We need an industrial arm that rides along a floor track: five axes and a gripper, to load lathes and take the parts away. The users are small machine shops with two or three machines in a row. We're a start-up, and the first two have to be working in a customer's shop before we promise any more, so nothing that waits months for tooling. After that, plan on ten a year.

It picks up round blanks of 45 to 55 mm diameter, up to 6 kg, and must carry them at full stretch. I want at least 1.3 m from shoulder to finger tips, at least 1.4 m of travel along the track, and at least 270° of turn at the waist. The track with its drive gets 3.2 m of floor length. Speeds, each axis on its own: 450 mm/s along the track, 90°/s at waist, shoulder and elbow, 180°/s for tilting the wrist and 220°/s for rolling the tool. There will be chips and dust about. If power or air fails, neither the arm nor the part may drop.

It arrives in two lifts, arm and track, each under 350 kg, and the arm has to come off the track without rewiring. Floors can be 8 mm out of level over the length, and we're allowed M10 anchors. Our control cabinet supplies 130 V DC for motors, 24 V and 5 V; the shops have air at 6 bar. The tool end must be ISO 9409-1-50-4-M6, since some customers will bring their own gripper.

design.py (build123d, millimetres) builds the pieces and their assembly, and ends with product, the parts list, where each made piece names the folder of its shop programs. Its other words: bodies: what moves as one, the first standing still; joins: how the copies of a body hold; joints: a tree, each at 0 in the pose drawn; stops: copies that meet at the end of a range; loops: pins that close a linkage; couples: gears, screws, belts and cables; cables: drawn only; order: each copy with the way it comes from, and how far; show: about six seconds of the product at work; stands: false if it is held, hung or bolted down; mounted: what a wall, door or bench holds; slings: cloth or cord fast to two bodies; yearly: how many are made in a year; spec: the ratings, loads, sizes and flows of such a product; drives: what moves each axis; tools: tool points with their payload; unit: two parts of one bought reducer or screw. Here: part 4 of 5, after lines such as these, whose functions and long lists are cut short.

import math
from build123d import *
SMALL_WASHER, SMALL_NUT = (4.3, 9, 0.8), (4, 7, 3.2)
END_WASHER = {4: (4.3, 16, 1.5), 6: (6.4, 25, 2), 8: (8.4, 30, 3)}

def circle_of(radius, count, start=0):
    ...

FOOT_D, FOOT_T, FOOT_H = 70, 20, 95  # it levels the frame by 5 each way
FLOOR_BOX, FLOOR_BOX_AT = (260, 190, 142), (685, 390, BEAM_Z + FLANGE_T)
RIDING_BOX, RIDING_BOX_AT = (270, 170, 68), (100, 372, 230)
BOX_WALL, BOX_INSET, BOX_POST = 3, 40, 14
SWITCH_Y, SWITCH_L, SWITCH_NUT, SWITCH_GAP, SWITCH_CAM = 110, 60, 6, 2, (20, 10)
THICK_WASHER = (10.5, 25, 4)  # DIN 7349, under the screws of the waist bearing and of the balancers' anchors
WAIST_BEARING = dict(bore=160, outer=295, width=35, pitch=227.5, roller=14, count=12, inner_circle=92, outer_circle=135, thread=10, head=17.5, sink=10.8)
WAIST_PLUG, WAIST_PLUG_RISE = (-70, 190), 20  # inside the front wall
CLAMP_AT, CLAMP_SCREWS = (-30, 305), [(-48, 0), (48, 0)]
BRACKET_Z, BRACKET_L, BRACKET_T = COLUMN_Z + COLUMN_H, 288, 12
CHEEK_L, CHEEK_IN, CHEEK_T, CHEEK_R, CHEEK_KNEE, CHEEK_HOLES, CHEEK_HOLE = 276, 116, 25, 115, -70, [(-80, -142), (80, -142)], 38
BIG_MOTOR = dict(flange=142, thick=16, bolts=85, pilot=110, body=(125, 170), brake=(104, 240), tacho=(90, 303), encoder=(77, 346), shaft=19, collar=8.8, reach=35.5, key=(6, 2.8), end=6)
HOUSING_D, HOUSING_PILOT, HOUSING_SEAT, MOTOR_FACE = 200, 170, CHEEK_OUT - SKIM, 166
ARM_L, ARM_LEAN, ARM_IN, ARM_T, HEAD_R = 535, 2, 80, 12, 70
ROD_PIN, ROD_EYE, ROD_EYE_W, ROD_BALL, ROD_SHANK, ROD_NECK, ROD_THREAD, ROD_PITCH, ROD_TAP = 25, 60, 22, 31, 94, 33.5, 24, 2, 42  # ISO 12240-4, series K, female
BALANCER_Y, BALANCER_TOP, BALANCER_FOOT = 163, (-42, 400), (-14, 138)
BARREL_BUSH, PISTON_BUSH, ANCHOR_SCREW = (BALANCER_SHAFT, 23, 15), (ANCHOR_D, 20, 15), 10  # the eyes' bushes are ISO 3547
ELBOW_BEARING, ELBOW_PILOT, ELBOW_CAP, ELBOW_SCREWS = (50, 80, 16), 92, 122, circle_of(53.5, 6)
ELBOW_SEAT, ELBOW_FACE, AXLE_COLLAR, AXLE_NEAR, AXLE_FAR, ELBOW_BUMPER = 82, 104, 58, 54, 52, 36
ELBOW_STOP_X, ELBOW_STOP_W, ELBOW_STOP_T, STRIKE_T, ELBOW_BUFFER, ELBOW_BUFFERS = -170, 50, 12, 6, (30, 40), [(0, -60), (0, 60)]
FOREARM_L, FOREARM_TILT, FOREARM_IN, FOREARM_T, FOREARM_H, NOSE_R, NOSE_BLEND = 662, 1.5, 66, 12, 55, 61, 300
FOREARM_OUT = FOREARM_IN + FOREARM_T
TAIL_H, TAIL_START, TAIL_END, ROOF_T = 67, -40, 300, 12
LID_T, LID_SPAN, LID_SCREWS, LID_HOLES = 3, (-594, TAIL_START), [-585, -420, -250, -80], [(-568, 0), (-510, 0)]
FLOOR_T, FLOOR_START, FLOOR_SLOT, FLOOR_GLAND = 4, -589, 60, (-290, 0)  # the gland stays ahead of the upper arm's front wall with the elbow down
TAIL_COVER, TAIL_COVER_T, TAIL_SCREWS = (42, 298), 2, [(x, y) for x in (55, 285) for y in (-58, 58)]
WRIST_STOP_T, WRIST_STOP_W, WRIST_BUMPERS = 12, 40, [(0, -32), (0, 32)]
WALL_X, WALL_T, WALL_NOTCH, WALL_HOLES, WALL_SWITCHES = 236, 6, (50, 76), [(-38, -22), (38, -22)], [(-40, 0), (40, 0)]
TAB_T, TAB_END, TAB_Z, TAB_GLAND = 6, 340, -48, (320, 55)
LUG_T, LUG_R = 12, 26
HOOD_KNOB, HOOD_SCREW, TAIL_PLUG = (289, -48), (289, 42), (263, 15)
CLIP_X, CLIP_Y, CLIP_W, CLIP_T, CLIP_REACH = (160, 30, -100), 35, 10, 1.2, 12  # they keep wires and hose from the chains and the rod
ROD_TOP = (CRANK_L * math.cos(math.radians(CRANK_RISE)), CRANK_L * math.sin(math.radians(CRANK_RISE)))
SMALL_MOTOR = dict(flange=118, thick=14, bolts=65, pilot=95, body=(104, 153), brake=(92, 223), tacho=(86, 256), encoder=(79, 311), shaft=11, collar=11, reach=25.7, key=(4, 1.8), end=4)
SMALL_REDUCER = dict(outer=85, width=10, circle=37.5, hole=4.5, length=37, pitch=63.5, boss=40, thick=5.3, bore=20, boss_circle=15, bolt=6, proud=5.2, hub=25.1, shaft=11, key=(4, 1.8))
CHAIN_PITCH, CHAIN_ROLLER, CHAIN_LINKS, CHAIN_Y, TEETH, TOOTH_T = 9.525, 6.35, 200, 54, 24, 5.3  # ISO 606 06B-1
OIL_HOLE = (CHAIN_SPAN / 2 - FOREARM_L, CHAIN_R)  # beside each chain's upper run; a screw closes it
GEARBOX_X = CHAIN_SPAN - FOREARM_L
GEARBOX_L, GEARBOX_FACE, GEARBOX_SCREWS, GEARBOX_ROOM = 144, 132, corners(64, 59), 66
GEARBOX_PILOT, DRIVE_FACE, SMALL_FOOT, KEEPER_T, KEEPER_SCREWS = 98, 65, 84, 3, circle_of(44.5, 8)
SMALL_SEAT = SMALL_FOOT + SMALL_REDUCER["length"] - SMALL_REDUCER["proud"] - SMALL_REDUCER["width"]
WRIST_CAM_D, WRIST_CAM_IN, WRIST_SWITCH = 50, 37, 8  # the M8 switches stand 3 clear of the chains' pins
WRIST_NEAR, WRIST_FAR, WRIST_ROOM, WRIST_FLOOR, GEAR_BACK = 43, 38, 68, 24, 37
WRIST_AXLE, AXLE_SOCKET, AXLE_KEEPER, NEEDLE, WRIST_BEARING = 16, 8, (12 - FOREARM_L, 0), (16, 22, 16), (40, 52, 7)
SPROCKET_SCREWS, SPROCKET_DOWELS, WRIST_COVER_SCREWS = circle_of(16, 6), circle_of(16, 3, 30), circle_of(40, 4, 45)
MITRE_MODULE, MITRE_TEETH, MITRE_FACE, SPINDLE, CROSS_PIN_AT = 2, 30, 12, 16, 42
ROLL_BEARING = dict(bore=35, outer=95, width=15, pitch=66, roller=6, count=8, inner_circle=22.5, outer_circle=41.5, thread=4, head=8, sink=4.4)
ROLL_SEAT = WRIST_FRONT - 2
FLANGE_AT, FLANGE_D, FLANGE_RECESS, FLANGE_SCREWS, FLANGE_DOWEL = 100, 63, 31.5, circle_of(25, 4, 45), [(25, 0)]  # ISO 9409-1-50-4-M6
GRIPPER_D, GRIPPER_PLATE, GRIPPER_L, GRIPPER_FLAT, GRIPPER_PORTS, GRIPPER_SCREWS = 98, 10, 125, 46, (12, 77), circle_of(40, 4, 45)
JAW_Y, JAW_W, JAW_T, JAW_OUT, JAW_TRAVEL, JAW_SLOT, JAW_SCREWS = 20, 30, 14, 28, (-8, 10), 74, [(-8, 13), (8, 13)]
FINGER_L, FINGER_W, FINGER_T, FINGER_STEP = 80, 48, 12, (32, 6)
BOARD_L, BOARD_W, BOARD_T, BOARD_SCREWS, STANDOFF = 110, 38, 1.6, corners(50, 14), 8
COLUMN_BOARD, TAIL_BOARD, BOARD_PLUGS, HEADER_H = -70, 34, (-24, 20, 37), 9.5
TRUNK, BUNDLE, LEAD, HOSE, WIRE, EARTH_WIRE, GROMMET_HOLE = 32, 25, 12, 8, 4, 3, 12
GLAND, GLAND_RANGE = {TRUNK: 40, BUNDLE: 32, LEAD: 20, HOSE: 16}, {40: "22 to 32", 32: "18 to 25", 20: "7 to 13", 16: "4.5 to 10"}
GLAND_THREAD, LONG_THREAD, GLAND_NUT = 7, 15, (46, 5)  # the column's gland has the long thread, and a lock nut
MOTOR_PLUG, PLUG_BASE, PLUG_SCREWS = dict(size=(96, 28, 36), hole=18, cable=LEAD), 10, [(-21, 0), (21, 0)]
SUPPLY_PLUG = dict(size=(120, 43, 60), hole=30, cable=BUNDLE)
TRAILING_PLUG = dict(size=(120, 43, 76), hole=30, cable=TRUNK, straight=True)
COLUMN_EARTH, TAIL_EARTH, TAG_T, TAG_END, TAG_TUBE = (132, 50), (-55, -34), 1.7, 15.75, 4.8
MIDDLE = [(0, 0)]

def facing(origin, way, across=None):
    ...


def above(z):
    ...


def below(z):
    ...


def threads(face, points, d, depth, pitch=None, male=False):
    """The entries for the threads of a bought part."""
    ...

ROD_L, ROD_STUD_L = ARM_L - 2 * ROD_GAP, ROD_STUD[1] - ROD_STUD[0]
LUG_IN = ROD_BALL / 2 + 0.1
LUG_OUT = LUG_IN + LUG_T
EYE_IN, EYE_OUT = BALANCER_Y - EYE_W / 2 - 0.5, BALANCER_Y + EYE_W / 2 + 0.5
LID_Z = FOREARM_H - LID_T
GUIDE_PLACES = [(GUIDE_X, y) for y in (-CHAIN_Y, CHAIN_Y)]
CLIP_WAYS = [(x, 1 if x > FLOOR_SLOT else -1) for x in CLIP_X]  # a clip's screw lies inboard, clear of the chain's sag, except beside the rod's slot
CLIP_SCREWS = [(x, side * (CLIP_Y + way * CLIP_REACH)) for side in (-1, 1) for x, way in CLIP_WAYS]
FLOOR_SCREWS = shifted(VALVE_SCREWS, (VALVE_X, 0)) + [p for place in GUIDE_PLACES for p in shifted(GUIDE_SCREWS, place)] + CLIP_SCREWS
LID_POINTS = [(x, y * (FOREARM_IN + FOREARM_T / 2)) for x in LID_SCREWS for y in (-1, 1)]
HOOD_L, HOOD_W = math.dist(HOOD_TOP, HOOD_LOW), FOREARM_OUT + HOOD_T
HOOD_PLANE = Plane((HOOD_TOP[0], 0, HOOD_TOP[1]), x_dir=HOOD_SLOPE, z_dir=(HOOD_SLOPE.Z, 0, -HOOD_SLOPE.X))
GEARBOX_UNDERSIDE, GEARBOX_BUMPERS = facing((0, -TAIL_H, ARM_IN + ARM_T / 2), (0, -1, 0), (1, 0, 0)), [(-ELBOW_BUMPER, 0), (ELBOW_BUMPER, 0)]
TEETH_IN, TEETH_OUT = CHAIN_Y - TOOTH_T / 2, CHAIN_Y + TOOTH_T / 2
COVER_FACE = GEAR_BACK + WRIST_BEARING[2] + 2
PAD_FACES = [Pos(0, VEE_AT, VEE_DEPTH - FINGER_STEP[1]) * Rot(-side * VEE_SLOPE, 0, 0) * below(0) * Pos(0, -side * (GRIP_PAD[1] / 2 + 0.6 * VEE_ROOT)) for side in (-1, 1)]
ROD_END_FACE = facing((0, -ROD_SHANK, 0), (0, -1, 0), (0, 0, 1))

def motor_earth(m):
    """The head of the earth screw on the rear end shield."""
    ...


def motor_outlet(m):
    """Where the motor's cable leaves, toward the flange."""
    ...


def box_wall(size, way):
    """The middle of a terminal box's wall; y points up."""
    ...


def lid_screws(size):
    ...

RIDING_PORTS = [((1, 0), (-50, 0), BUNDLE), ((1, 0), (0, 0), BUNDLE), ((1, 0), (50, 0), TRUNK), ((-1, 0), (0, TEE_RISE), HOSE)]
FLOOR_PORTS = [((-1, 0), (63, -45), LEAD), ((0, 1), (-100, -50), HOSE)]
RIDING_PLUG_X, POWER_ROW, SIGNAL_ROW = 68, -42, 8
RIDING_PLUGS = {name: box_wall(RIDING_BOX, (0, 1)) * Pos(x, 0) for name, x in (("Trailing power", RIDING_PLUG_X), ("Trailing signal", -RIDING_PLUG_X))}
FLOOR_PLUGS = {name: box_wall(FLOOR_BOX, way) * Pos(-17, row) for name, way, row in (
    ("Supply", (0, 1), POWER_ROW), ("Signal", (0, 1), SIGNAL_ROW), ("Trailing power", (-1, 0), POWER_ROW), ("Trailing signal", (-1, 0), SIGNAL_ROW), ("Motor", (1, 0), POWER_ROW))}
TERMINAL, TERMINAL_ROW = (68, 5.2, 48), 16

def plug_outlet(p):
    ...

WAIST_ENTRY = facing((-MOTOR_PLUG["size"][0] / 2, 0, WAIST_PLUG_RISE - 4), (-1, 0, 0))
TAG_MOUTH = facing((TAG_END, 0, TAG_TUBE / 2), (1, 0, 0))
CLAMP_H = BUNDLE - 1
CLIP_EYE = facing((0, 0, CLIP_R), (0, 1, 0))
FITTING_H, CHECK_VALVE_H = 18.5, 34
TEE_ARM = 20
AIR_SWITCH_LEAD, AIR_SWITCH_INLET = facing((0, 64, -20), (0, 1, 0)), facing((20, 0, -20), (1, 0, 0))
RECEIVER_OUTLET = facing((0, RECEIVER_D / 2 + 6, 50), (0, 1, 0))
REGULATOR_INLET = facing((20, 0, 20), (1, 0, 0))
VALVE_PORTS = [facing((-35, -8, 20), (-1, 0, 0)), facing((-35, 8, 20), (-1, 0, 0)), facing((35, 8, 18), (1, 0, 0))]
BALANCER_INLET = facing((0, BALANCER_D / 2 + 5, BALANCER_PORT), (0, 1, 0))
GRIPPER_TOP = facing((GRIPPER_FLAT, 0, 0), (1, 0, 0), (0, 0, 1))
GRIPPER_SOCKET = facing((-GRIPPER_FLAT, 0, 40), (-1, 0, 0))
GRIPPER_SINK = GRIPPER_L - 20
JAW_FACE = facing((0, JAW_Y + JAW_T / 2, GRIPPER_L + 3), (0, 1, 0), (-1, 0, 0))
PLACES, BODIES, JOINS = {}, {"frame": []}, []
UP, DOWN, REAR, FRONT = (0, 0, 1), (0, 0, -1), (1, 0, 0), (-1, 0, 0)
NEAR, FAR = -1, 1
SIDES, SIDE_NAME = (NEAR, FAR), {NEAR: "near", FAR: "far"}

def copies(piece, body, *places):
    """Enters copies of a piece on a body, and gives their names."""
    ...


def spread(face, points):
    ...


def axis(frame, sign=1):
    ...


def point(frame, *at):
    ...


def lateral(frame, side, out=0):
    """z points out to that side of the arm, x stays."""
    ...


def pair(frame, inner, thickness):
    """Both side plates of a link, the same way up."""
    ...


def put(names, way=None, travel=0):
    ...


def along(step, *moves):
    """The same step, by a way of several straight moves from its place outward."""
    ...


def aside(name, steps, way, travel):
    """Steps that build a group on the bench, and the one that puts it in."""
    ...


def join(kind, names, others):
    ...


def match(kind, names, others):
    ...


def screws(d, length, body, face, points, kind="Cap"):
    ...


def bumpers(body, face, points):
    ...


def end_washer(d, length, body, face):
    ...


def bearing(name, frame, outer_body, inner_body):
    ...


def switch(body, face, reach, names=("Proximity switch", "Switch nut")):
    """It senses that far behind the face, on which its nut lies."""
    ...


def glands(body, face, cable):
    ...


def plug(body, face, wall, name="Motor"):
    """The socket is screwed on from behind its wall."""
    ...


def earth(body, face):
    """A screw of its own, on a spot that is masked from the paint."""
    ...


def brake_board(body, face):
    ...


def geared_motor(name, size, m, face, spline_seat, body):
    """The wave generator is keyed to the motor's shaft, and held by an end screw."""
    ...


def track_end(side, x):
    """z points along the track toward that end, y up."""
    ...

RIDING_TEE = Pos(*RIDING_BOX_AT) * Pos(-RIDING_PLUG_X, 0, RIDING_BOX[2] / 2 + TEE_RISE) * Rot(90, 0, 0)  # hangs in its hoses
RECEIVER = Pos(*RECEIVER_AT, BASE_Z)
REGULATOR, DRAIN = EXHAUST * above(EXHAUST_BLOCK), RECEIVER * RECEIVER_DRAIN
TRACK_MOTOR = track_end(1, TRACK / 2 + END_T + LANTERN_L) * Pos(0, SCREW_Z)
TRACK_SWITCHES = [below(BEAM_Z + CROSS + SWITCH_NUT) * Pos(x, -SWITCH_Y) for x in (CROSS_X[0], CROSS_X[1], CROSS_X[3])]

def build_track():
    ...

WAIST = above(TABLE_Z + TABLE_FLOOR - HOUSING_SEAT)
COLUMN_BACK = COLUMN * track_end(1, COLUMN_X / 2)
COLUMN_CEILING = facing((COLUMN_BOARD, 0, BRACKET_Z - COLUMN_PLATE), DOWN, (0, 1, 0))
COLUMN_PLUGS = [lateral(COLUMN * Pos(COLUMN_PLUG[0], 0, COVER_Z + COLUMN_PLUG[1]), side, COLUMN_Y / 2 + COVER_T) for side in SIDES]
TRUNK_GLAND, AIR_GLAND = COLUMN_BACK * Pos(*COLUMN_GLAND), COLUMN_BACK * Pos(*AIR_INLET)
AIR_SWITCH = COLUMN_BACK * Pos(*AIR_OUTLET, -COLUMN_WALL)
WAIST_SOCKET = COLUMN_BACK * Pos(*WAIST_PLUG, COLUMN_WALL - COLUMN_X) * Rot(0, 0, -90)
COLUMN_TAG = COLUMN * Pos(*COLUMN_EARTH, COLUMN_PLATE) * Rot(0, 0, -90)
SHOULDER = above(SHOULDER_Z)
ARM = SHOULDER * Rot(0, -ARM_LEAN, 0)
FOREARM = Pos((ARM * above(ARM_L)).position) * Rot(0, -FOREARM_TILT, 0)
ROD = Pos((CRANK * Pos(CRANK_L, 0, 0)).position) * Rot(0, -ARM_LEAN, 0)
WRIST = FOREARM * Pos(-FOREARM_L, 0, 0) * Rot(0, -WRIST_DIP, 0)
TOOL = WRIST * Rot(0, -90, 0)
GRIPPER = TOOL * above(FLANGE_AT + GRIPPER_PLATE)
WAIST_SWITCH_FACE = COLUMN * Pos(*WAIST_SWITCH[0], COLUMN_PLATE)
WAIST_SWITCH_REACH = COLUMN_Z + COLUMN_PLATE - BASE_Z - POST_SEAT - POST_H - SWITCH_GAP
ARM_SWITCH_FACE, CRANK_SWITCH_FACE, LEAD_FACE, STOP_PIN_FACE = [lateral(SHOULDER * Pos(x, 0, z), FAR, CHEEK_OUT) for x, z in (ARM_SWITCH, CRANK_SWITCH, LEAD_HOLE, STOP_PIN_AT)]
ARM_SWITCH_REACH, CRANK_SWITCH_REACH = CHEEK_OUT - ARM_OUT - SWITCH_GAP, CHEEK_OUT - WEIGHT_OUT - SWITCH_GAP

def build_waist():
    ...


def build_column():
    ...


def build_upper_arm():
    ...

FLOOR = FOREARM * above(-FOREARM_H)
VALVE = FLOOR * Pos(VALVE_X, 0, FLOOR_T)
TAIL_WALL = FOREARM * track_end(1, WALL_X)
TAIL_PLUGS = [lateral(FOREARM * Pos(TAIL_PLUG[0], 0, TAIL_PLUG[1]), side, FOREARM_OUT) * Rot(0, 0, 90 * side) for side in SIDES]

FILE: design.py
TAIL_GLANDS = [FOREARM * Pos(TAB_GLAND[0], side * TAB_GLAND[1], 0) * below(TAB_Z) for side in SIDES]
TAIL_TAG = TAIL_WALL * Pos(*TAIL_EARTH, WALL_T) * Rot(0, 0, 90)
HOSE_GLAND = FLOOR * below(0) * Pos(*FLOOR_GLAND)
CLIPS = {side: [FLOOR * Pos(x, side * CLIP_Y, FLOOR_T) * Rot(0, 0, 90 * side * way) for x, way in CLIP_WAYS] for side in SIDES}
GROMMETS = spread(FOREARM * above(FOREARM_H), LID_HOLES)
WRIST_STOP = FOREARM * track_end(1, FLOOR_START)
WRIST_SWITCHES, WRIST_SWITCH_REACH = spread(TAIL_WALL * above(WALL_T), WALL_SWITCHES), WALL_X + WALL_T - GEARBOX_X - WRIST_CAM_D / 2 - SWITCH_GAP
WRIST_DRIVES = [lateral(FOREARM * Pos(GEARBOX_X, 0, 0), side) for side in SIDES]


def build_forearm():
    body = "forearm"
    near, far = pair(FOREARM, FOREARM_IN, FOREARM_T)
    sides, stop = copies("Forearm side", body, near) + copies("Far forearm side", body, far), copies("Wrist stop", body, WRIST_STOP)
    floor, roof, wall = copies("Forearm floor", body, FLOOR), copies("Forearm roof", body, FOREARM * above(TAIL_H - ROOF_T)), copies("Forearm wall", body, TAIL_WALL)
    lugs = copies("Rod lug", body, *pair(FOREARM * Pos(ROD_TOP[0], 0, ROD_TOP[1]), LUG_IN, LUG_T))
    tabs = copies("Gland tab", body, *[FOREARM * above(TAB_Z + TAB_T / 2) * Rot(turn, 0, 0) for turn in (180, 0)])
    strike = copies("Strike plate", body, FLOOR * Pos(ELBOW_STOP_X, 0, FLOOR_T))
    join("weld", lugs + wall, roof)  # TIG
    join("weld", roof + floor + wall + stop + strike, sides)
    join("weld", stop + strike, floor)
    match("weld", tabs, sides)
    grommets = copies("Wall grommet", body, *spread(TAIL_WALL * above(WALL_T), WALL_HOLES))
    join("snap", grommets, wall)
    valve = [put(copies("Valve", body, VALVE)), put(copies("Check valve", body, VALVE * VALVE_PORTS[2]), VALVE * VALVE_PORTS[2], 30)]
    clip_legs, under_roof = FLOOR * above(FLOOR_T + 2 * CLIP_T), (axis(FOREARM, 25), (-230, 0, 0), (0, 0, 120))
    clips, washers, nuts = [along(put(copies(name, body, *places)), *under_roof) for name, places in (
        ("Cable clip", CLIPS[NEAR] + CLIPS[FAR]), ("Washer M4", spread(clip_legs, CLIP_SCREWS)), ("Nut M4", spread(clip_legs * above(SMALL_WASHER[2]), CLIP_SCREWS)))]
    steps = [put(roof), put(lugs, DOWN, 30), put(wall, DOWN, 30), put(sides[:1], (0, -1, 0), 30), put(sides[1:], (0, 1, 0), 30), put(floor, DOWN, 50), put(stop + strike, FOREARM, 120), put(tabs, REAR, 120), put(grommets, TAIL_WALL, 20),
             bumpers(body, WRIST_STOP * below(0), WRIST_BUMPERS), put(copies("Chain guide", body, *spread(FLOOR * above(FLOOR_T), GUIDE_PLACES)), FOREARM, 150), *aside("valve", valve, FOREARM, 150),
             screws(4, 12, body, FLOOR * below(0), FLOOR_SCREWS, "Countersunk"), clips, washers, nuts, glands(body, HOSE_GLAND, LEAD), *[step for socket in TAIL_PLUGS for step in plug(body, socket, FOREARM_T)],
             *[step for face in WRIST_SWITCHES for step in switch(body, face, WRIST_SWITCH_REACH, ("Wrist switch", "Wrist switch nut"))],
             *brake_board(body, TAIL_WALL * Pos(0, TAIL_BOARD, WALL_T)), *earth(body, TAIL_TAG), *[glands(body, face, BUNDLE) for face in TAIL_GLANDS]]
    axle, rod_pin = copies("Elbow axle", body, lateral(FOREARM, FAR)), copies("Rod pin", body, lateral(ROD * above(ARM_L), FAR))
    join("press", axle, sides)
    join("press", rod_pin, lugs + ["Rod end ball-2"])
    steps = [*aside("forearm", steps, UP, 250), put(axle, (0, -1, 0), 250), put(rod_pin, (0, -1, 0), 200), *end_washer(8, 16, body, lateral(ROD * above(ARM_L), FAR, LUG_OUT)),
             put(copies("Elbow spacer", body, lateral(FOREARM, FAR, FOREARM_OUT)), (0, 1, 0), 50)]
    for side in SIDES:
        frame = lateral(ARM * above(ARM_L), side)
        cap = copies("Elbow cap", "upper arm", frame)
        outer, inner = bearing("Elbow bearing", frame * above(ELBOW_SEAT), "upper arm", body)
        join("press", outer, cap)
        steps += [*aside(f"elbow cap {SIDE_NAME[side]}", [put(cap), put(outer + inner, axis(frame, -1), 30)], frame, 50), screws(6, 16, "upper arm", frame * above(ELBOW_FACE - 6.5), ELBOW_SCREWS)]
    return steps


def wrist_drive(name, k):
    r, body, output, frame = SMALL_REDUCER, "forearm", f"{name} sprocket", WRIST_DRIVES[k]
    upright = frame * Rot(0, 0, 180 * k)
    outer, inner = bearing("Drive bearing", frame * above(DRIVE_FACE), body, output)
    sprocket = copies("Drive sprocket", output, frame)
    join("press", inner, sprocket)  # a sleeve backs the ring from the motor's side
    spline_seat, keeper, inward = frame * above(SMALL_SEAT), frame * above(DRIVE_FACE - KEEPER_T), axis(frame, -1)
    steps = [put(copies("Wrist gearbox", body, upright)), put(outer + inner, inward, 30), put(copies("Keeper ring", body, keeper), inward, 20), screws(3, 10, body, keeper * below(0), KEEPER_SCREWS, "Countersunk"),
             put(sprocket, inward, 50), put(copies("Small clamp ring", output, frame), frame, 60),
             put(copies("Small circular spline", body, spline_seat) + copies("Small flexspline", output, spline_seat), frame, 80), screws(4, 20, body, spline_seat * above(r["width"]), circle_of(r["circle"], 12)),
             screws(r["bolt"], 20, output, frame * above(SMALL_FOOT + r["thick"]), circle_of(r["boss_circle"], 8))]
    return [*aside(f"{name} gearbox", steps, frame, 60), screws(6, 55, body, frame * above(GEARBOX_FACE - 10), GEARBOX_SCREWS), bumpers(body, upright * GEARBOX_UNDERSIDE, [GEARBOX_BUMPERS[k]]),
            *geared_motor(name, "Small", SMALL_MOTOR, frame * above(GEARBOX_FACE), spline_seat, body)]


def build_wrist():
    b, near, far = ROLL_BEARING, lateral(WRIST, NEAR), lateral(WRIST, FAR)
    housing, cover = copies("Wrist housing", "wrist", far), copies("Wrist cover", "wrist", far)
    sprockets = copies("Wrist sprocket", "wrist", near) + copies("Wrist sprocket", "roll gear", far)
    needles = copies("Needle bearing", "wrist", near * above(TEETH_OUT - NEEDLE[2] - 0.5)) + copies("Needle bearing", "roll gear", far * above(TEETH_OUT - NEEDLE[2] - 0.5))
    outer, inner = bearing("Wrist bearing", far * above(GEAR_BACK), "wrist", "roll gear")
    match("press", needles + outer + inner, sprockets + cover + sprockets[1:])
    pins = [copies("Dowel 4", body, *spread(frame * below(TEETH_OUT), [(x, -y) for x, y in SPROCKET_DOWELS])) for body, frame in (("wrist", near), ("roll gear", far))]
    join("press", pins[0], sprockets[:1])
    join("press", pins[1], sprockets[1:])
    roll_outer, roll_inner = bearing("Roll bearing", TOOL * above(ROLL_SEAT), "wrist", "hand")
    PLACES["Roll bearing inner ring"][0] *= Rot(0, 0, 180 / b["count"])
    flange, gear = copies("Tool flange", "hand", TOOL), copies("Driven mitre gear", "hand", TOOL)
    cross_pin = copies("Cross pin", "hand", TOOL * facing((-15, 0, CROSS_PIN_AT), (1, 0, 0)))
    join("press", cross_pin, flange + gear)
    spindle = [put(flange), put(roll_outer + roll_inner, axis(TOOL, -1), 80), screws(4, 25, "hand", TOOL * above(FLANGE_AT - 5), circle_of(b["inner_circle"], b["count"], 180 / b["count"])),
               put(gear, axis(TOOL, -1), 50), put(cross_pin, PLACES["Cross pin"][0], 60)]
    wrist = [put(housing), put(sprockets[:1], near, 30), put(needles[:1], near, 30), put(pins[0], near, 40), screws(4, 30, "wrist", near * above(TEETH_OUT), SPROCKET_SCREWS),
             put(copies("Driving mitre gear", "roll gear", far), far, 40), *aside("wrist cover", [put(cover), put(outer + inner, near, 20)], far, 30), screws(4, 12, "wrist", far * above(COVER_FACE - 4.4), WRIST_COVER_SCREWS),
             put(copies("Thrust ring", "wrist", far * above(COVER_FACE)), far, 20), put(sprockets[1:], far, 40), put(needles[1:], far, 30), put(pins[1], far, 40), screws(4, 30, "roll gear", far * above(TEETH_OUT), SPROCKET_SCREWS),
             *[put(copies("Wrist spacer", "forearm", frame), frame, 20) for frame in (near, far)],
             *aside("spindle", spindle, TOOL, 80), screws(4, 20, "wrist", TOOL * above(ROLL_SEAT + b["width"] - b["sink"]), circle_of(b["outer_circle"], b["count"]))]
    axle = copies("Wrist axle", "forearm", far * above((FOREARM_T - AXLE_SOCKET) / 2))
    join("press", axle, ["Forearm side-1"])
    nose = FOREARM * Pos(-FOREARM_L, 0, 0)
    return [*wrist_drive("bend", 0), *wrist_drive("roll", 1), *aside("wrist", wrist, axis(FOREARM * Rot(0, -90, 0)), 200),
            put(axle, (0, 1, 0), 200), *end_washer(4, 12, "forearm", lateral(FOREARM, FAR, FOREARM_OUT) * Pos(*AXLE_KEEPER)),
            {"put": copies("Chain", "forearm", *[lateral(nose, NEAR, -side * CHAIN_Y) for side in SIDES]), "in_place": "wound"}]


def build_covers():
    lid = [put(copies("Forearm lid", "forearm", FOREARM * above(LID_Z))), put(copies("Grommet", "forearm", *GROMMETS), FOREARM, 20)]
    join("snap", lid[1]["put"], lid[0]["put"])
    steps = [*aside("lid", lid, FOREARM, 40), screws(4, 10, "forearm", FOREARM * above(FOREARM_H), LID_POINTS, "Button"),
             put(copies("Tail cover", "forearm", FOREARM * above(TAIL_H)), FOREARM, 20), screws(5, 8, "forearm", FOREARM * above(TAIL_H + TAIL_COVER_T), TAIL_SCREWS, "Button"),
             put(copies("Rear hood", "forearm", FOREARM * HOOD_PLANE.location), REAR, 120)]
    for side in SIDES:
        face = lateral(FOREARM, side, HOOD_W)
        steps += [put(copies("Knob", "forearm", face * Pos(HOOD_KNOB[0], -side * HOOD_KNOB[1])), face, 30), screws(6, 12, "forearm", face, [(HOOD_SCREW[0], -side * HOOD_SCREW[1])], "Button"),
                  screws(5, 8, "forearm", lateral(FOREARM, side, FOREARM_OUT), [(OIL_HOLE[0], -side * OIL_HOLE[1])], "Button")]
    return steps


BALANCER_PIN, ANCHOR = ARM * Pos(BALANCER_TOP[0], 0, BALANCER_TOP[1]), SHOULDER * Pos(BALANCER_FOOT[0], 0, BALANCER_FOOT[1])
BALANCERS = [facing(BALANCER_PIN.position + (0, side * BALANCER_Y, 0), ANCHOR.position - BALANCER_PIN.position, (0, 1, 0)) for side in SIDES]
TEE = Pos(477, 0, 764)


def build_balancers():
    shaft = copies("Balancer shaft", "upper arm", lateral(BALANCER_PIN, FAR))
    steps = [put(shaft, (0, -1, 0), 400)]
    for side, name, frame in zip(SIDES, SIDE_NAME.values(), BALANCERS):
        top, foot = lateral(BALANCER_PIN, side), lateral(ANCHOR, side)
        boss = copies("Balancer boss", "upper arm", top)
        join("press", boss, shaft)
        parts = copies("Balancer barrel", f"{name} barrel", frame) + copies("Balancer piston", f"{name} piston", frame)
        bushes = copies("Barrel bush", f"{name} barrel", top * above(BALANCER_Y - BARREL_BUSH[2] / 2)) + copies("Piston bush", f"{name} piston", foot * above(BALANCER_Y - PISTON_BUSH[2] / 2))
        match("press", bushes, parts)
        cylinder = [put(parts), put(bushes, top, 30), put(copies("Air fitting", f"{name} barrel", frame * BALANCER_INLET), frame * BALANCER_INLET, 30)]
        steps += [put(boss, top, 100), put(copies("Anchor sleeve", "turret", foot), foot, 50), *aside(f"{name} balancer", cylinder, top, 100),
                  *end_washer(8, 16, "upper arm", top * above(EYE_OUT)),
                  put(copies("Thick washer", "turret", foot * above(EYE_OUT)), foot, 20), screws(ANCHOR_SCREW, 55, "turret", foot * above(EYE_OUT + THICK_WASHER[2]), MIDDLE)]
    return steps + [put(copies("Air tee", "turret", TEE), REAR, 50)]


GRIPPER_FITTINGS = spread(GRIPPER * GRIPPER_TOP, [(z, 0) for z in GRIPPER_PORTS])


def build_hand():
    face = TOOL * above(FLANGE_AT)
    dowel = copies("Dowel 6", "hand", face * Pos(*FLANGE_DOWEL[0], -8))
    join("press", dowel, ["Tool flange-1"])
    jaws = [GRIPPER * Rot(0, 0, turn) for turn in (0, 180)]
    steps = [put(dowel, TOOL, 30), put(copies("Gripper plate", "hand", face), TOOL, 30), screws(6, 12, "hand", face * above(GRIPPER_PLATE - 6.2), FLANGE_SCREWS),
             put(copies("Gripper", "hand", GRIPPER) + copies("Gripper jaw", "jaw", jaws[0]) + copies("Gripper counter jaw", "other jaw", jaws[1]), TOOL, 30),
             screws(6, 30, "hand", GRIPPER * above(GRIPPER_L - GRIPPER_SINK), GRIPPER_SCREWS), put(copies("Air fitting", "hand", *GRIPPER_FITTINGS), GRIPPER_FITTINGS[0], 30)]
    for body, frame in zip(("jaw", "other jaw"), jaws):
        face = frame * JAW_FACE
        finger, pads = copies("Finger", body, face), copies("Finger pad", body, *[face * flank for flank in PAD_FACES])
        join("glue", pads, finger)  # cyanoacrylate
        steps += [*aside(f"finger of the {body}", [put(finger), put(pads, axis(face, -1), 20)], face, 40), screws(5, 16, body, face * above(FINGER_T - 5.4), JAW_SCREWS)]
    return steps


ORDER = build_track() + build_waist() + build_column() + build_upper_arm() + build_forearm() + build_wrist() + build_covers() + build_balancers() + build_hand()

# ---------------------------------------------------------------- cables and hoses

SLEEVE, GREY_LEAD, BEIGE, PALE, EARTH_CORE = "#1d1e22 plastic", "#6b6a66 plastic", "#8d8366 plastic", "#b9a25e plastic", "#b0b43c plastic"


def leaves(frame, out=0):
    return (frame * above(out)).position, frame.z_axis.direction


def enters(frame, out=0):
    return (frame * above(out)).position, -frame.z_axis.direction


def on(frame, *points):
    return [(frame * Pos(*p)).position for p in points]


def cable(d, finish, *legs):
    """Legs are (body, stations). A station is a place with its heading, or a bare point, which takes its heading from its neighbours, and lies level near the floor."""
    stations = [(body, *(s if isinstance(s[0], Vector) else (Vector(*s), None))) for body, *rest in legs for s in [tuple(s) for s in rest]]
    through = []
    for k, (body, at, way) in enumerate(stations):
        if way is None:
            before, after = at - stations[max(k - 1, 0)][1], stations[min(k + 1, len(stations) - 1)][1] - at
            way = before * after.length ** 2 + after * before.length ** 2 if before.length and after.length else before + after
            way = Vector(way.X, way.Y, 0) if at.Z <= 20 else way
        through.append([body, [round(v, 1) for v in at], [round(v, 3) for v in way.normalized()]])
    return {"d": d, "finish": finish, "through": through}


RIDING = [Pos(*RIDING_BOX_AT) * box_wall(RIDING_BOX, way) * Pos(*place) for way, place, _ in RIDING_PORTS]
STANDING = [Pos(*FLOOR_BOX_AT) * box_wall(FLOOR_BOX, way) * Pos(*place) for way, place, _ in FLOOR_PORTS]
CLAMPED = [COLUMN_BACK * Pos(CLAMP_AT[0] + side * BUNDLE / 2, CLAMP_AT[1], CLAMP_H / 2) * Rot(-90, 0, 0) for side in SIDES]
SHEATH = -15  # a bundle's sheath ends just inside the riding box
RIDING_SOCKETS = [Pos(*RIDING_BOX_AT) * face for face in RIDING_PLUGS.values()]
*INLETS, POWER_SOCKET, SIGNAL_SOCKET, TRACK_SOCKET = [Pos(*FLOOR_BOX_AT) * face for face in FLOOR_PLUGS.values()]
PLUG_OUTLET, TRAILING_OUTLET = plug_outlet(MOTOR_PLUG), plug_outlet(TRAILING_PLUG)
TERMINALS = [Pos(*FLOOR_BOX_AT) * track_end(side, TERMINAL[0] / 2) * Pos(0, FLOOR_BOX[2] / 2 + POWER_ROW) for side in SIDES]
TEE_ARMS = [facing((0, 0, 0), way) for way in (FRONT, REAR, DOWN)]
BOARD_FACES = [face * above(STANDOFF + BOARD_T) for face in (COLUMN_CEILING, TAIL_WALL * Pos(0, TAIL_BOARD, WALL_T))]

CABLES = [
    # The two bundles are 1250 long from the tail to the column's clamp, and the gripper's lead is over 900: enough for the lowest reach, and for the wrist's whole range
    cable(BUNDLE, SLEEVE, ("forearm", leaves(TAIL_GLANDS[0], -20), leaves(TAIL_GLANDS[0], 30)), ("turret", (330, -51, 1369), (463, -190, 1264), (577, -298, 1140), (601, -303, 1053), (553, -246, 958), (459, -194, 894), (342, -172, 880), enters(CLAMPED[0], 10), enters(CLAMPED[0], -14)),
          ("carriage", (229, -50, 561), (351, -61, 430), (441, -45, 325), (510, -128, 268), (456, -247, 278), (366, -240, 337), (301, -100, 350), (306, 38, 286), (388, 124, 278), (420, 235, 280), (350, 315, 268), enters(RIDING[0], 30), enters(RIDING[0], SHEATH))),
    cable(BUNDLE, SLEEVE, ("forearm", leaves(TAIL_GLANDS[1], -20), leaves(TAIL_GLANDS[1], 30)), ("turret", (330, 54, 1371), (475, -126, 1247), (578, -214, 1115), (592, -215, 1012), (543, -182, 905), (444, -141, 849), (325, -113, 866), enters(CLAMPED[1], 10), enters(CLAMPED[1], -14)),
          ("carriage", (240, -18, 565), (365, -35, 445), (475, -50, 350), (551, -143, 277), (472, -266, 265), (334, -223, 294), (273, -102, 311), (287, 52, 305), (390, 130, 303), (453, 245, 307), (370, 360, 275), enters(RIDING[1], 30), enters(RIDING[1], SHEATH))),
    cable(TRUNK, SLEEVE, ("turret", leaves(TRUNK_GLAND, -30), leaves(TRUNK_GLAND, 34)),
          ("carriage", (296, 21, 620), (333, 15, 528), (358, 59, 395), (466, 56, 290), (507, -185, 291), (420, -225, 320), (307, -140, 326), (330, 0, 296), (431, 96, 283), (487, 264, 278), (400, 388, 278), enters(RIDING[2], 30), enters(RIDING[2], SHEATH))),
    cable(TRUNK, SLEEVE, ("carriage", leaves(RIDING_SOCKETS[0] * TRAILING_OUTLET, -14), leaves(RIDING_SOCKETS[0] * TRAILING_OUTLET), (Vector(-72, 655, 216), Vector(-0.9, 0, -0.42))),
          ("frame", (-300, 640, 90), (-560, 605, 17), (-900, 580, 17), (-1400, 720, 17), (-1590, 1050, 17), (-1545, 1500, 17), (-1200, 1560, 17), (-695, 1100, 17), (-150, 805, 17), (190, 520, 20),
           enters(POWER_SOCKET * TRAILING_OUTLET, 10), enters(POWER_SOCKET * TRAILING_OUTLET, -14))),

    cable(TRUNK, SLEEVE, ("carriage", leaves(RIDING_SOCKETS[1] * TRAILING_OUTLET, -14), leaves(RIDING_SOCKETS[1] * TRAILING_OUTLET), (Vector(90, 665, 198), Vector(-0.78, 0.18, -0.6))),
          ("frame", (-200, 685, 60), (-540, 645, 17), (-900, 620, 17), (-1380, 755, 17), (-1555, 1060, 17), (-1515, 1475, 17), (-1215, 1525, 17), (-720, 1070, 17), (-170, 770, 17), (160, 490, 50),
           enters(SIGNAL_SOCKET * TRAILING_OUTLET, 10), enters(SIGNAL_SOCKET * TRAILING_OUTLET, -14))),
    cable(LEAD, GREY_LEAD, ("frame", leaves(TRACK_SOCKET * PLUG_OUTLET, -14), leaves(TRACK_SOCKET * PLUG_OUTLET), (Vector(885, 482, 66), Vector(0.9, 0, -0.44)), (1040, 430, 8), (1250, 330, 15), (1380, 170, 90),
                            enters(TRACK_MOTOR * motor_outlet(BIG_MOTOR), 40), enters(TRACK_MOTOR * motor_outlet(BIG_MOTOR), -12))),
    cable(HOSE, BEIGE, ("carriage", leaves(RECEIVER * RECEIVER_OUTLET, 8), leaves(RECEIVER * RECEIVER_OUTLET, 22), (-120, 530, 298), (60, 530, 312), (225, 512, 310), (345, 440, 315), (420, 290, 325), (425, 100, 325), (350, -40, 375), (400, -150, 320), (490, -110, 305), (440, 10, 370), (310, 60, 540)),
          ("turret", enters(AIR_GLAND, 25), enters(AIR_GLAND, -12), (108, 70, 640), (122, 20, 590), enters(AIR_SWITCH * AIR_SWITCH_INLET, 12), enters(AIR_SWITCH * AIR_SWITCH_INLET, -10))),
    cable(HOSE, BEIGE, ("turret", leaves(AIR_SWITCH, 8), leaves(AIR_SWITCH, 30), (289, -50, 596), (372, -30, 642), (455, -5, 700), enters(TEE * TEE_ARMS[2], TEE_ARM + 4), enters(TEE * TEE_ARMS[2], 8))),
    cable(HOSE, BEIGE, ("turret", leaves(TEE * TEE_ARMS[0], 8), leaves(TEE * TEE_ARMS[0], TEE_ARM + 4), (406, -28, 798), (363, -60, 858), (288, -100, 990), (197, -140, 1124), (113, -160, 1182)),
          ("near barrel", enters(BALANCERS[0] * BALANCER_INLET, 28), enters(BALANCERS[0] * BALANCER_INLET, 8))),
    cable(HOSE, BEIGE, ("turret", leaves(TEE * TEE_ARMS[1], 8), leaves(TEE * TEE_ARMS[1], TEE_ARM + 2), (544, -21, 821), (510, 23, 878), (451, 70, 987), (344, 110, 1097), (208, 150, 1171), (107, 163, 1194)),
          ("far barrel", enters(BALANCERS[1] * BALANCER_INLET, 28), enters(BALANCERS[1] * BALANCER_INLET, 8))),
    cable(HOSE, PALE, ("forearm", leaves(VALVE * VALVE_PORTS[0], -4), leaves(VALVE * VALVE_PORTS[0], 10), *on(FOREARM, (-535, -4, -15)), leaves(GROMMETS[0], -10), leaves(GROMMETS[0], 10), (-625, 0, 1668), (-707, 0, 1717)),
          ("hand", (-780, 0, 1700), enters(GRIPPER_FITTINGS[0], 40), enters(GRIPPER_FITTINGS[0], 8))),
    cable(HOSE, PALE, ("forearm", leaves(VALVE * VALVE_PORTS[1], -4), leaves(VALVE * VALVE_PORTS[1], 10), *on(FOREARM, (-497, 4, -5)), leaves(GROMMETS[1], -10), leaves(GROMMETS[1], 10), (-545, 0, 1645), (-604, 0, 1728), (-727, 0, 1760)),
          ("hand", (-845, 0, 1700), enters(GRIPPER_FITTINGS[1], 50), enters(GRIPPER_FITTINGS[1], 8))),
    cable(LEAD, SLEEVE, ("forearm", leaves(HOSE_GLAND, -25), leaves(HOSE_GLAND, 20), (-328, -20, 1362), (-348, -188, 1313), (-560, -83, 1320)),
          ("hand", (-719, 16, 1342), enters(GRIPPER * GRIPPER_SOCKET, 12), enters(GRIPPER * GRIPPER_SOCKET, -8))),
]
for side, socket in zip(SIDES, COLUMN_PLUGS):
    face, branch = lateral(SHOULDER, side, MOTOR_FACE), (80, side * 310, 952)
    outlet = face * motor_outlet(BIG_MOTOR)
    CABLES += [cable(LEAD, GREY_LEAD, ("turret", leaves(outlet, -12), leaves(outlet, 10), branch, (132, side * 255, 896), (174, side * 222, 827), (190, side * 203, 769), enters(socket * PLUG_OUTLET, 2), enters(socket * PLUG_OUTLET, -14))),
               cable(EARTH_WIRE, EARTH_CORE, ("turret", (Vector(*branch), Vector(0.5, side * 0.4, 1)), enters(face * motor_earth(BIG_MOTOR))))]
for side, socket, frame in zip(SIDES, TAIL_PLUGS, WRIST_DRIVES):
    face, branch = frame * above(GEARBOX_FACE), (213, side * 296, 1470)
    outlet = face * motor_outlet(SMALL_MOTOR)
    CABLES += [cable(LEAD, GREY_LEAD, ("forearm", leaves(outlet, -12), leaves(outlet, 4), branch, (222, side * 274, 1385), (226, side * 190, 1343), (238, side * 120, 1375), enters(socket * PLUG_OUTLET, 20), enters(socket * PLUG_OUTLET, -14))),
               cable(EARTH_WIRE, EARTH_CORE, ("forearm", branch, (229, side * 282, 1505), enters(face * motor_earth(SMALL_MOTOR))))]
for k, face in enumerate(TRACK_SWITCHES):  # their gland has an insert with three holes
    x, (u, v) = face.position.X, circle_of(3, 3, 90)[k]
    port = STANDING[0] * Pos(u, v)
    lead = [(x + 40, 170, 20), (x + 160, 320, 6), (420, 327, 20)] if x < 0 else [(x - 40, 170, 20), (850, 270, 8), (520, 280, 10), (470, 315, 45)]
    CABLES += [cable(WIRE, SLEEVE, ("frame", leaves(face, SWITCH_L), leaves(face, SWITCH_L + 10), *lead, enters(port, 30), enters(port, -15), enters(TERMINALS[0] * Pos((k + 4.5) * TERMINAL[1], 0))))]

# From the cabinet to the connectors for power and for signals, and the air that runs with the bundles
for inlet, way in zip(INLETS, ([(420, 570, 50), (200, 660, 14), (-130, 840, 14), (-670, 1130, 14), (-1190, 1600, 14), (-1575, 1530, 14), (-1630, 1045, 14), (-1480, 600, 14)],
                               [(420, 600, 75), (190, 700, 14), (-115, 870, 14), (-650, 1155, 14), (-1185, 1630, 14), (-1600, 1550, 14), (-1660, 1040, 14), (-1510, 600, 14)])):
    CABLES += [cable(BUNDLE, SLEEVE, ("frame", leaves(inlet * plug_outlet(SUPPLY_PLUG), -14), leaves(inlet * plug_outlet(SUPPLY_PLUG), 20), *way))]
CABLES += [
    cable(HOSE, BEIGE, ("frame", (-1540, 600, 5), (-1695, 1050, 5), (-1625, 1575, 5), (-1190, 1670, 5), (-620, 1175, 5), (-100, 895, 5), (250, 710, 5), (690, 620, 20), enters(STANDING[1], 30), enters(STANDING[1], -7),
                        (Vector(757, 450, 76), Vector(*FRONT)), (645, 448, 74), leaves(POWER_SOCKET * Pos(0, -9), -8), leaves(POWER_SOCKET * Pos(0, -9), 5))),
    cable(HOSE, BEIGE, ("carriage", enters(RIDING_SOCKETS[0] * Pos(0, 9), 5), enters(RIDING_TEE * TEE_ARMS[2], TEE_ARM + 2), enters(RIDING_TEE * TEE_ARMS[2], 8))),
    cable(HOSE, BEIGE, ("carriage", leaves(RIDING_TEE * TEE_ARMS[1], 8), leaves(RIDING_TEE * TEE_ARMS[1], 90), leaves(RIDING[1], SHEATH))),
    cable(HOSE, BEIGE, ("carriage", leaves(RIDING_TEE * TEE_ARMS[0], 8), leaves(RIDING[3], 14), (Vector(-78, 371, 311), Vector(*UP)), (Vector(-78, 366, 410), Vector(*UP)), enters(REGULATOR * REGULATOR_INLET, 8), enters(REGULATOR * REGULATOR_INLET, -10))),
]
CABLES += [
    cable(HOSE, SLEEVE, ("frame", enters(INLETS[0], 5), enters(INLETS[0], -7), (Vector(674, 450, 89), Vector(*FRONT)), (645, 448, 89), leaves(POWER_SOCKET, -8), leaves(POWER_SOCKET, 5))),
    cable(LEAD, SLEEVE, ("frame", enters(INLETS[1], 5), enters(INLETS[1], -8), leaves(SIGNAL_SOCKET, -75), leaves(SIGNAL_SOCKET, 5))),
    *[cable(WIRE, GREY_LEAD, ("frame", enters(inlet * Pos(-10, 0), 5), enters(inlet * Pos(-10, 0), -6), (745, 430, z), enters(TERMINALS[1] * Pos(2.5 * TERMINAL[1], deck)))) for inlet, z, deck in zip(INLETS, (89, 115), (0, 18))],
    *[cable(WIRE, GREY_LEAD, ("frame", leaves(TERMINALS[1] * Pos((k - 3.5) * TERMINAL[1], 0)), leaves(TRACK_SOCKET * Pos(k * TERMINAL[1], 0), 5))) for k in (-1, 0, 1)],  # two for the armature, one for the rest
    *[cable(WIRE, GREY_LEAD, ("carriage", enters(socket, 5), enters(socket, -6), *over, leaves(port, SHEATH)))
      for socket, over in zip(RIDING_SOCKETS, ([(Vector(x, 415, 280), Vector(*REAR)) for x in (72, 122)], [])) for port in RIDING[:3]],
    cable(WIRE, GREY_LEAD, ("carriage", enters(RIDING_SOCKETS[0], 5), enters(RIDING_SOCKETS[0], -6), (Vector(79, 417, 258), Vector(*REAR)))),
    cable(WIRE, GREY_LEAD, ("carriage", enters(RIDING_SOCKETS[1], 5), enters(RIDING_SOCKETS[1], -6), (Vector(121, 407, 258), Vector(*FRONT)))),
    *[cable(WIRE, GREY_LEAD, ("carriage", (Vector(121, y, 258), Vector(*REAR)), leaves(port, SHEATH))) for y, port in zip((327, 367, 397), RIDING)],
]
FAN = leaves(TRUNK_GLAND, -30)[0], Vector(*FRONT)
OUT_OF_COLUMN = [[(60, 25 + x, 705), *[leaves(Pos(x, 0, BRACKET_Z), out) for out in (-16, 14)], (x, 30, 805), *[leaves(LEAD_FACE * Pos(x, 0), out) for out in (-CHEEK_T - 10, 8)]] for x in (-2.5, 2.5)]
INTO_WAIST_SOCKET = [enters(WAIST_SOCKET * WAIST_ENTRY, out) for out in (4, -12)]
WAIST_OUTLET, WAIST_HOOD = WAIST * above(MOTOR_FACE) * motor_outlet(BIG_MOTOR), WAIST_SOCKET * above(WAIST_PLUG_RISE) * PLUG_OUTLET
CABLES += [cable(LEAD, GREY_LEAD, ("turret", leaves(WAIST_OUTLET, -12), leaves(WAIST_OUTLET, 2), (74, -30, 525), (35, -85, 485), (-50, -85, 485), enters(WAIST_HOOD, 4), enters(WAIST_HOOD, -14)))]
CABLES += [
    cable(WIRE, GREY_LEAD, ("turret", FAN, *way)) for way in (
        [(80, 0, 680), (20, -62, 695), (-95, -70, 700), *INTO_WAIST_SOCKET],
        [(104, 36, 650), (104, 10, 540), (126, -8, 462), enters(COLUMN_TAG * TAG_MOUTH, 18), enters(COLUMN_TAG * TAG_MOUTH)],
        [(95, 10, 690), (82, -80, 724), leaves(COLUMN_PLUGS[0], -14), leaves(COLUMN_PLUGS[0], 5)],
        [(95, 55, 690), (82, 105, 722), leaves(COLUMN_PLUGS[1], -14), leaves(COLUMN_PLUGS[1], 5)],
        [(70, 35, 700), (-35, 10, 707), enters(BOARD_FACES[0], 20), enters(BOARD_FACES[0], HEADER_H)],
        [(70, 70, 660), (-60, 110, 590), enters(WAIST_SWITCH_FACE, SWITCH_L - WAIST_SWITCH_REACH + 30), enters(WAIST_SWITCH_FACE, SWITCH_L - WAIST_SWITCH_REACH)],
        [(98, 10, 680), (115, -38, 692), enters(AIR_SWITCH * AIR_SWITCH_LEAD, 15), enters(AIR_SWITCH * AIR_SWITCH_LEAD)],
        [*OUT_OF_COLUMN[0], (-32, 190, 840), enters(ARM_SWITCH_FACE, SWITCH_L - ARM_SWITCH_REACH + 8), enters(ARM_SWITCH_FACE, SWITCH_L - ARM_SWITCH_REACH)],
        [*OUT_OF_COLUMN[1], (60, 205, 845), enters(CRANK_SWITCH_FACE, SWITCH_L - CRANK_SWITCH_REACH + 8), enters(CRANK_SWITCH_FACE, SWITCH_L - CRANK_SWITCH_REACH)],
    )
]
# From the column's board to the brakes of shoulder, elbow and waist
CABLES += [
    cable(WIRE, GREY_LEAD, ("turret", leaves(BOARD_FACES[0] * Pos(x, 0), HEADER_H), leaves(BOARD_FACES[0] * Pos(x, 0), 18), *way)) for x, way in zip(BOARD_PLUGS, (
        [(-35, -50, 708), (50, -95, 724), leaves(COLUMN_PLUGS[0], -24), leaves(COLUMN_PLUGS[0], 5)],
        [(-35, 46, 708), (50, 95, 724), leaves(COLUMN_PLUGS[1], -24), leaves(COLUMN_PLUGS[1], 5)],
        [(-90, 10, 708), (-122, -50, 696), *INTO_WAIST_SOCKET],
    ))
]
# In the forearm, from the ends of its two bundles
FANS = [(leaves(face, -20)[0], -face.z_axis.direction) for face in TAIL_GLANDS]
FORWARD = [[fan, *on(FOREARM, (293, side * 47, -4)), *[enters(TAIL_WALL * Pos(*hole), out) for out in (WALL_T + 8, -4)],
            *[((clip * CLIP_EYE).position, -FOREARM.x_axis.direction) for clip in CLIPS[side]], *on(FOREARM, (-150, side * 30, -32))] for side, fan, hole in zip(SIDES, FANS, WALL_HOLES)]
COILS = [VALVE * facing((33, 0, 43), REAR), VALVE * facing((-18, -11, 43), (0, -1, 0))]
for side, fan, socket, x, face in zip(SIDES, FANS, TAIL_PLUGS, BOARD_PLUGS, WRIST_SWITCHES):
    CABLES += [cable(WIRE, GREY_LEAD, ("forearm", fan, *on(FOREARM, (305, side * 42, 3), (277, side * 44, 14)), leaves(socket, -14), leaves(socket, 5))),
               cable(WIRE, GREY_LEAD, ("forearm", leaves(BOARD_FACES[1] * Pos(x, 0), HEADER_H), *on(FOREARM, (288, side * 14, 30), (294, side * 28, 18), (277, side * 44, 14)), leaves(socket, -14), leaves(socket, 5))),
               cable(WIRE, GREY_LEAD, ("forearm", fan, enters(face, SWITCH_L - WRIST_SWITCH_REACH + 25), enters(face, SWITCH_L - WRIST_SWITCH_REACH)))]
CABLES += [
    cable(WIRE, GREY_LEAD, ("forearm", FANS[0], *on(FOREARM, (310, -30, 14)), enters(BOARD_FACES[1], 24), enters(BOARD_FACES[1], HEADER_H))),
    cable(WIRE, GREY_LEAD, ("forearm", FANS[0], *on(FOREARM, (303, -55, -1), (264, -55, 6)), enters(TAIL_TAG * TAG_MOUTH, 6), enters(TAIL_TAG * TAG_MOUTH))),
    cable(WIRE, GREY_LEAD, ("forearm", *FORWARD[0], *on(FOREARM, (-250, -20, -15)), enters(COILS[0], 30), enters(COILS[0]))),
    cable(WIRE, GREY_LEAD, ("forearm", *FORWARD[0], *on(FOREARM, (-250, -28, -18), (-385, -38, -8)), enters(COILS[1], 5), enters(COILS[1]))),
    cable(WIRE, GREY_LEAD, ("forearm", *FORWARD[0], *on(FOREARM, (-255, -4, -6)), leaves(HOSE_GLAND, -25))),
    cable(HOSE, PALE, ("forearm", *FORWARD[1], *on(FOREARM, (-280, 18, -30)), enters(VALVE * VALVE_PORTS[2], CHECK_VALVE_H + 15), enters(VALVE * VALVE_PORTS[2], CHECK_VALVE_H - 10))),
]

# ---------------------------------------------------------------- the product

STEEL, LIGHT, HARD_LIGHT, CAST, SHAFT_STEEL = "mild steel S235", "aluminium 6061-T6", "aluminium 7075-T6", "aluminium A356", "steel C45"
GREY, BLACK = "#7d7f80 paint", "black paint"


def made(material, finish, *names):
    return {name: {"folder": name.lower().replace(" ", "_"), "material": material, "finish": finish} for name in names}


def bought(name, material, finish, grams, *thread_lists, **more):
    return {"bought": name, "material": material, "finish": finish, "grams": grams, **({"threads": sum(thread_lists, [])} if thread_lists else {}), **more}


def bought_bearing(piece, name, outer, inner, *thread_lists):
    return {f"{piece} outer ring": bought(name, "bearing steel", "ground steel", outer), f"{piece} inner ring": bought(name, "bearing steel", "ground steel", inner, *thread_lists)}


def bought_drive(size, m, motor_name, motor_grams, reducer_name, reducer_grams):
    case, armature, brake, encoder = motor_grams
    return {f"{size} motor case": bought(motor_name, "steel", "black paint", case),
            f"{size} motor armature": bought(motor_name, "steel", "copper", armature, threads(below(-m["reach"]), MIDDLE, m["end"], 3 * m["end"])),
            f"{size} motor brake": bought(motor_name, "steel", "blackened steel", brake),
            f"{size} motor encoder": bought(motor_name, "aluminium", "black paint", encoder),
            f"{size} circular spline": bought(reducer_name, "cast iron", "grey steel", reducer_grams[0]),
            f"{size} flexspline": bought(reducer_name, "alloy steel", "bright steel", reducer_grams[1]),
            f"{size} wave generator": bought(reducer_name, "bearing steel", "bright steel", reducer_grams[2])}


def bought_box(piece, size, ports, grams, ways):
    name = f"steel terminal box {size[0]} x {size[1]} x {size[2]} with terminal rail, {ways} ways, IP65"
    tapped_walls = [threads(box_wall(size, way), [place], GLAND[cable], BOX_WALL, 1.5) for way, place, cable in ports]
    return {piece: bought(name, "steel", GREY, grams, threads(above(size[2] - BOX_WALL), lid_screws(size), 4, 14), *tapped_walls),
            f"{piece} lid": bought(name, "steel", GREY, round(grams / 4)), f"{piece} terminals": bought(name, "PA6", "beige plastic", 140 + 7 * ways)}


def standard_screw(name):
    kind, _, size = name.split()
    return {"bought": f"{SCREW_STANDARD[kind]} {size}", "finish": "zinc steel" if kind == "Button" else "blackened steel"}


def hinge(name, on, moves, frame, way=(0, 1, 0), span=None):
    return {"name": name, "type": "hinge", "on": on, "moves": moves, "at": point(frame), "axis": list(way), **({"range": list(span)} if span else {})}


def slide(name, on, moves, frame, way, span):
    return {"name": name, "type": "slide", "on": on, "moves": moves, "at": point(frame), "axis": list(way), "range": list(span)}


def reduces(rotor, joint, ratio, size, k):
    return {"follows": f"{rotor} rotor", "drive": joint, "ratio": ratio, "between": [f"{size} wave generator-{k}", f"{size} flexspline-{k}"], "unit": True}


def drive(joint, size, k, rated, peak, speed, **more):
    return {"joint": joint, "by": [f"{size} motor case-{k}", f"{size} motor armature-{k}"], "rated": rated, "peak": peak, "speed": speed, "brake": True, **more}


# Screws are class 10.9, those of the reducers 12.9; all but those of covers, oil holes and earth tags go in with thread locker, and so do the link rod's studs.
# The base's four are class 8.8 and drawn to 30 kN, which presses their washers on the casting with 100 MPa.
# The M10 of waist bearing and column go into or lie on the castings, and are drawn to 35 N m, 20 kN, which presses the thick washers on the base with 50 MPa.
# Screws whose heads lie on wrought aluminium, those of the motor rings too, are drawn as class 8.8: M6 to 10 N m, M8 to 24 N m. The nuts on the cable clips are only snug.
# The faces that close a reducer's grease room get a liquid gasket.
SCREW_STANDARD = {"Cap": "ISO4762", "Countersunk": "ISO10642", "Button": "ISO7380"}
GUIDE, BALL_SCREW, SUPPORT = "profile rail 30 x 2370 with two flanged carriages, preloaded, 38.7 kN each", "ball screw and nut 40 x 25, thread 2296 long, 39 kN", "flanged ball screw support unit, 30 bore, paired angular contact bearings"
FLOATING = "flanged ball screw support unit, 30 bore, floating side, paired angular contact bearings in a sleeve that slides 4 mm each way"
PLUGS = {"Motor": "keyed rectangular connector with hood, 2 poles 25 A, earth and 16 for signals", "Waist": "keyed rectangular connector with surface housing and hood, 2 poles 25 A, earth and 16 for signals",
         "Supply": "keyed rectangular power inlet connector with hood, 12 poles 25 A and earth", "Signal": "keyed rectangular inlet connector with hood, 108 poles for signals and 24 V",
         "Trailing power": "keyed modular connector with straight hood, 12 poles 25 A, earth and a self-sealing air coupling", "Trailing signal": "keyed rectangular connector with straight hood, 108 poles for signals and 24 V"}
EXHAUST_VALVE, DRAIN_VALVE = "lockable 3/2 shut-off and exhaust valve G1/8 with silencer, detented rotary knob", "mini ball valve G1/8, male and female, with T handle"
BELLOWS, ROD_END = "coated fabric way cover bellows 524 wide with end frames, 32 folds 32 deep, 116 to 1728 long", "rod end 25 mm, ISO 12240-4 series K, female M24 x 2, maintenance-free"
BALANCER, HAND = "single-acting pulling air cylinder 63 x 172 with eyes and a breather, 1680 N at 6 bar", "parallel gripper, double-acting air cylinder with closing spring, rack and pinion, 98 mm, 18 mm a jaw, 1200 N at 6 bar, at least 500 N of it from the spring, two reed switches"
ORIGIN = above(0)

PIECES = {
    **made(STEEL, BLACK, "Beam", "Rail seat", "Foot flange", "Foot pad", "Cross tube", "End bar", "Box arm", "End plate", "End hood", "Carriage plate", "Carriage rib", "Carriage skirt", "Switch cam"),
    **made(STEEL, GREY, "Column side", "Column front", "Column back", "Column foot", "Column top", "Column cover", "Bracket base", "Near cheek", "Far cheek", "Bracket web", "Crank web", "Counterweight"),
    **made(STEEL, "blackened steel", "Keeper ring"),
    **made(STEEL, "bright steel", "Arm shim", "Crank shim"),
    **made(CAST, GREY, "Base", "Turntable"),
    **made(LIGHT, GREY, "Arm side", "Far arm side", "Arm front", "Arm rib", "Elbow stop", "Link rod", "Balancer boss", "Elbow cap"),
    **made(LIGHT, GREY, "Forearm side", "Far forearm side", "Forearm floor", "Strike plate", "Forearm roof", "Forearm wall", "Wrist stop", "Rod lug", "Gland tab", "Forearm lid", "Tail cover", "Wrist gearbox"),
    **made("aluminium 5052-H32", GREY, "Arm back", "Rear hood"),
    **made(HARD_LIGHT, GREY, "Reducer housing", "Drive hub", "Idler hub", "Crank shaft"),
    **made(LIGHT, "black", "Motor lantern", "Wrist housing", "Wrist cover", "Gripper plate", "Finger"),
    **made(HARD_LIGHT, "aluminium", "Motor ring"),
    **made(SHAFT_STEEL, "blackened steel", "Stop post", "Stop pin", "Output hub", "Small clamp ring", "Crank pin", "Crank spacer", "Rod pin", "Elbow axle", "Elbow spacer", "Drive sprocket", "Wrist sprocket", "Tool flange"),
    **made(SHAFT_STEEL, "zinc steel", "Balancer shaft", "Anchor sleeve"),
    **made("bearing steel 100Cr6", "ground steel", "Wrist axle"),
    **made("phosphor bronze", "bronze", "Wrist spacer", "Thrust ring"),
    **made("acetal (POM)", "white plastic", "Chain guide"),
    **made("rubber NBR", "black rubber", "Finger pad"),
    **made("FR4", "green", "Brake board"),
    **bought_drive("Large", BIG_MOTOR, "DC servo motor 130 V 1000 W, 3.9 N m, 2500 rpm, with thermal protector, 24 V brake, tachometer and encoder", (5200, 3300, 2000, 1200), "strain wave reducer, cup component set 45, 160 to 1, 402 N m, output drilled for 8 x M12", (1150, 460, 690)),
    **bought_drive("Small", SMALL_MOTOR, "DC servo motor 130 V 400 W, 1.3 N m, 3000 rpm, with thermal protector, 24 V brake, tachometer and encoder", (2800, 1600, 1100, 800), "strain wave reducer, cup component set 25, 80 to 1, 63 N m, output drilled for 8 x M6", (210, 84, 126)),
    **bought_bearing("Waist bearing", "sealed bolted crossed roller bearing 160 x 295 x 35, static 173 kN", 6546, 4854, threads(above(WAIST_BEARING["width"]), circle_of(WAIST_BEARING["inner_circle"], WAIST_BEARING["count"]), 10, WAIST_BEARING["width"])),
    **bought_bearing("Roll bearing", "sealed bolted crossed roller bearing 35 x 95 x 15, static 22.3 kN", 371, 249, threads(above(ROLL_BEARING["width"]), circle_of(ROLL_BEARING["inner_circle"], ROLL_BEARING["count"]), 4, ROLL_BEARING["width"])),
    **bought_bearing("Arm bearing", "sealed thin section bearing 150 x 176 x 13, angular, 23 kN", 211, 254),
    **bought_bearing("Crank bearing", "sealed thin section bearing 80 x 100 x 10, radial, 15 kN", 70, 82),
    **bought_bearing("Wrist bearing", "sealed ball bearing 61808, 40 x 52 x 7", 15, 17),
    **bought_bearing("Elbow bearing", "sealed angular contact ball bearing 7010, 50 x 80 x 16", 130, 130),
    **bought_bearing("Drive bearing", "sealed crossed roller bearing 50 x 80 x 13, static 20.9 kN", 157, 113),
    **bought_box("Floor box", FLOOR_BOX, FLOOR_PORTS, 2900, 2 * TERMINAL_ROW),
    **bought_box("Riding box", RIDING_BOX, RIDING_PORTS, 1700, 12),
    **{name: standard_screw(name) for name in PLACES if " screw M" in name},
    **{f"Large washer M{d}": bought(f"large washer {bore} x {outer} x {thick}", "steel", "zinc steel", round(outer ** 2 * thick / 170, 1)) for d, (bore, outer, thick) in END_WASHER.items()},
    **{f"Gland M{d}": bought(f"cable gland M{d} x 1.5 for {span} mm, IP68", "PA6", "black plastic", d, threads(ORIGIN, MIDDLE, d, GLAND_THREAD, 1.5, True)) for d, span in GLAND_RANGE.items()},
    "Column gland": bought("cable gland M40 x 1.5 with long thread, for 22 to 32 mm, IP68", "PA6", "black plastic", 44, threads(ORIGIN, MIDDLE, GLAND[TRUNK], LONG_THREAD, 1.5, True)),
    "Gland nut": bought("gland lock nut M40 x 1.5", "brass", "nickel-plated", 25, threads(above(GLAND_NUT[1]), MIDDLE, GLAND[TRUNK], GLAND_NUT[1], 1.5)),
    "Needle bearing": bought("drawn cup needle bearing HK1616, 16 x 22 x 16", "bearing steel", "bright steel", 16),
    "Shaft seal": bought("rotary shaft seal 100 x 120 x 12, type A, nbr", "rubber", "black rubber", 91),
    "Chain": bought("roller chain 06B-1, simplex, 200 pitches", "steel", "grey steel", 780),  # each turnbuckle takes the place of five links
    "Driving mitre gear": bought("hardened mitre gear, module 2, 30 teeth, with six M4 holes and three dowel holes", "steel", "blackened steel", 190, threads(above(GEAR_BACK), SPROCKET_SCREWS, 4, 13)),  # a stock gear, drilled by its seller
    "Driven mitre gear": bought("hardened mitre gear, module 2, 30 teeth, with hub, 16 bore", "steel", "blackened steel", 260),
    "Rod end": bought(ROD_END, "steel", "zinc steel", 581, threads(ROD_END_FACE, MIDDLE, ROD_THREAD, ROD_TAP, ROD_PITCH)),
    "Rod end ball": bought(ROD_END, "bearing steel", "bright steel", 169),
    "Rod stud": bought("threaded stud DIN 976 M24 x 2 x 85, class 8.8", "steel", "zinc steel", 265, threads(above(ROD_STUD_L), MIDDLE, ROD_THREAD, ROD_STUD_L, ROD_PITCH, True)),
    "Levelling foot": bought("hollow levelling foot M20 x 75, disc 70, for an M10 floor anchor", "steel", "zinc steel", 750, threads(above(FOOT_H), MIDDLE, 20, FOOT_H - FOOT_T - 10, male=True)),
    "Guide rail": bought(GUIDE, "bearing steel", "ground steel", 10600),
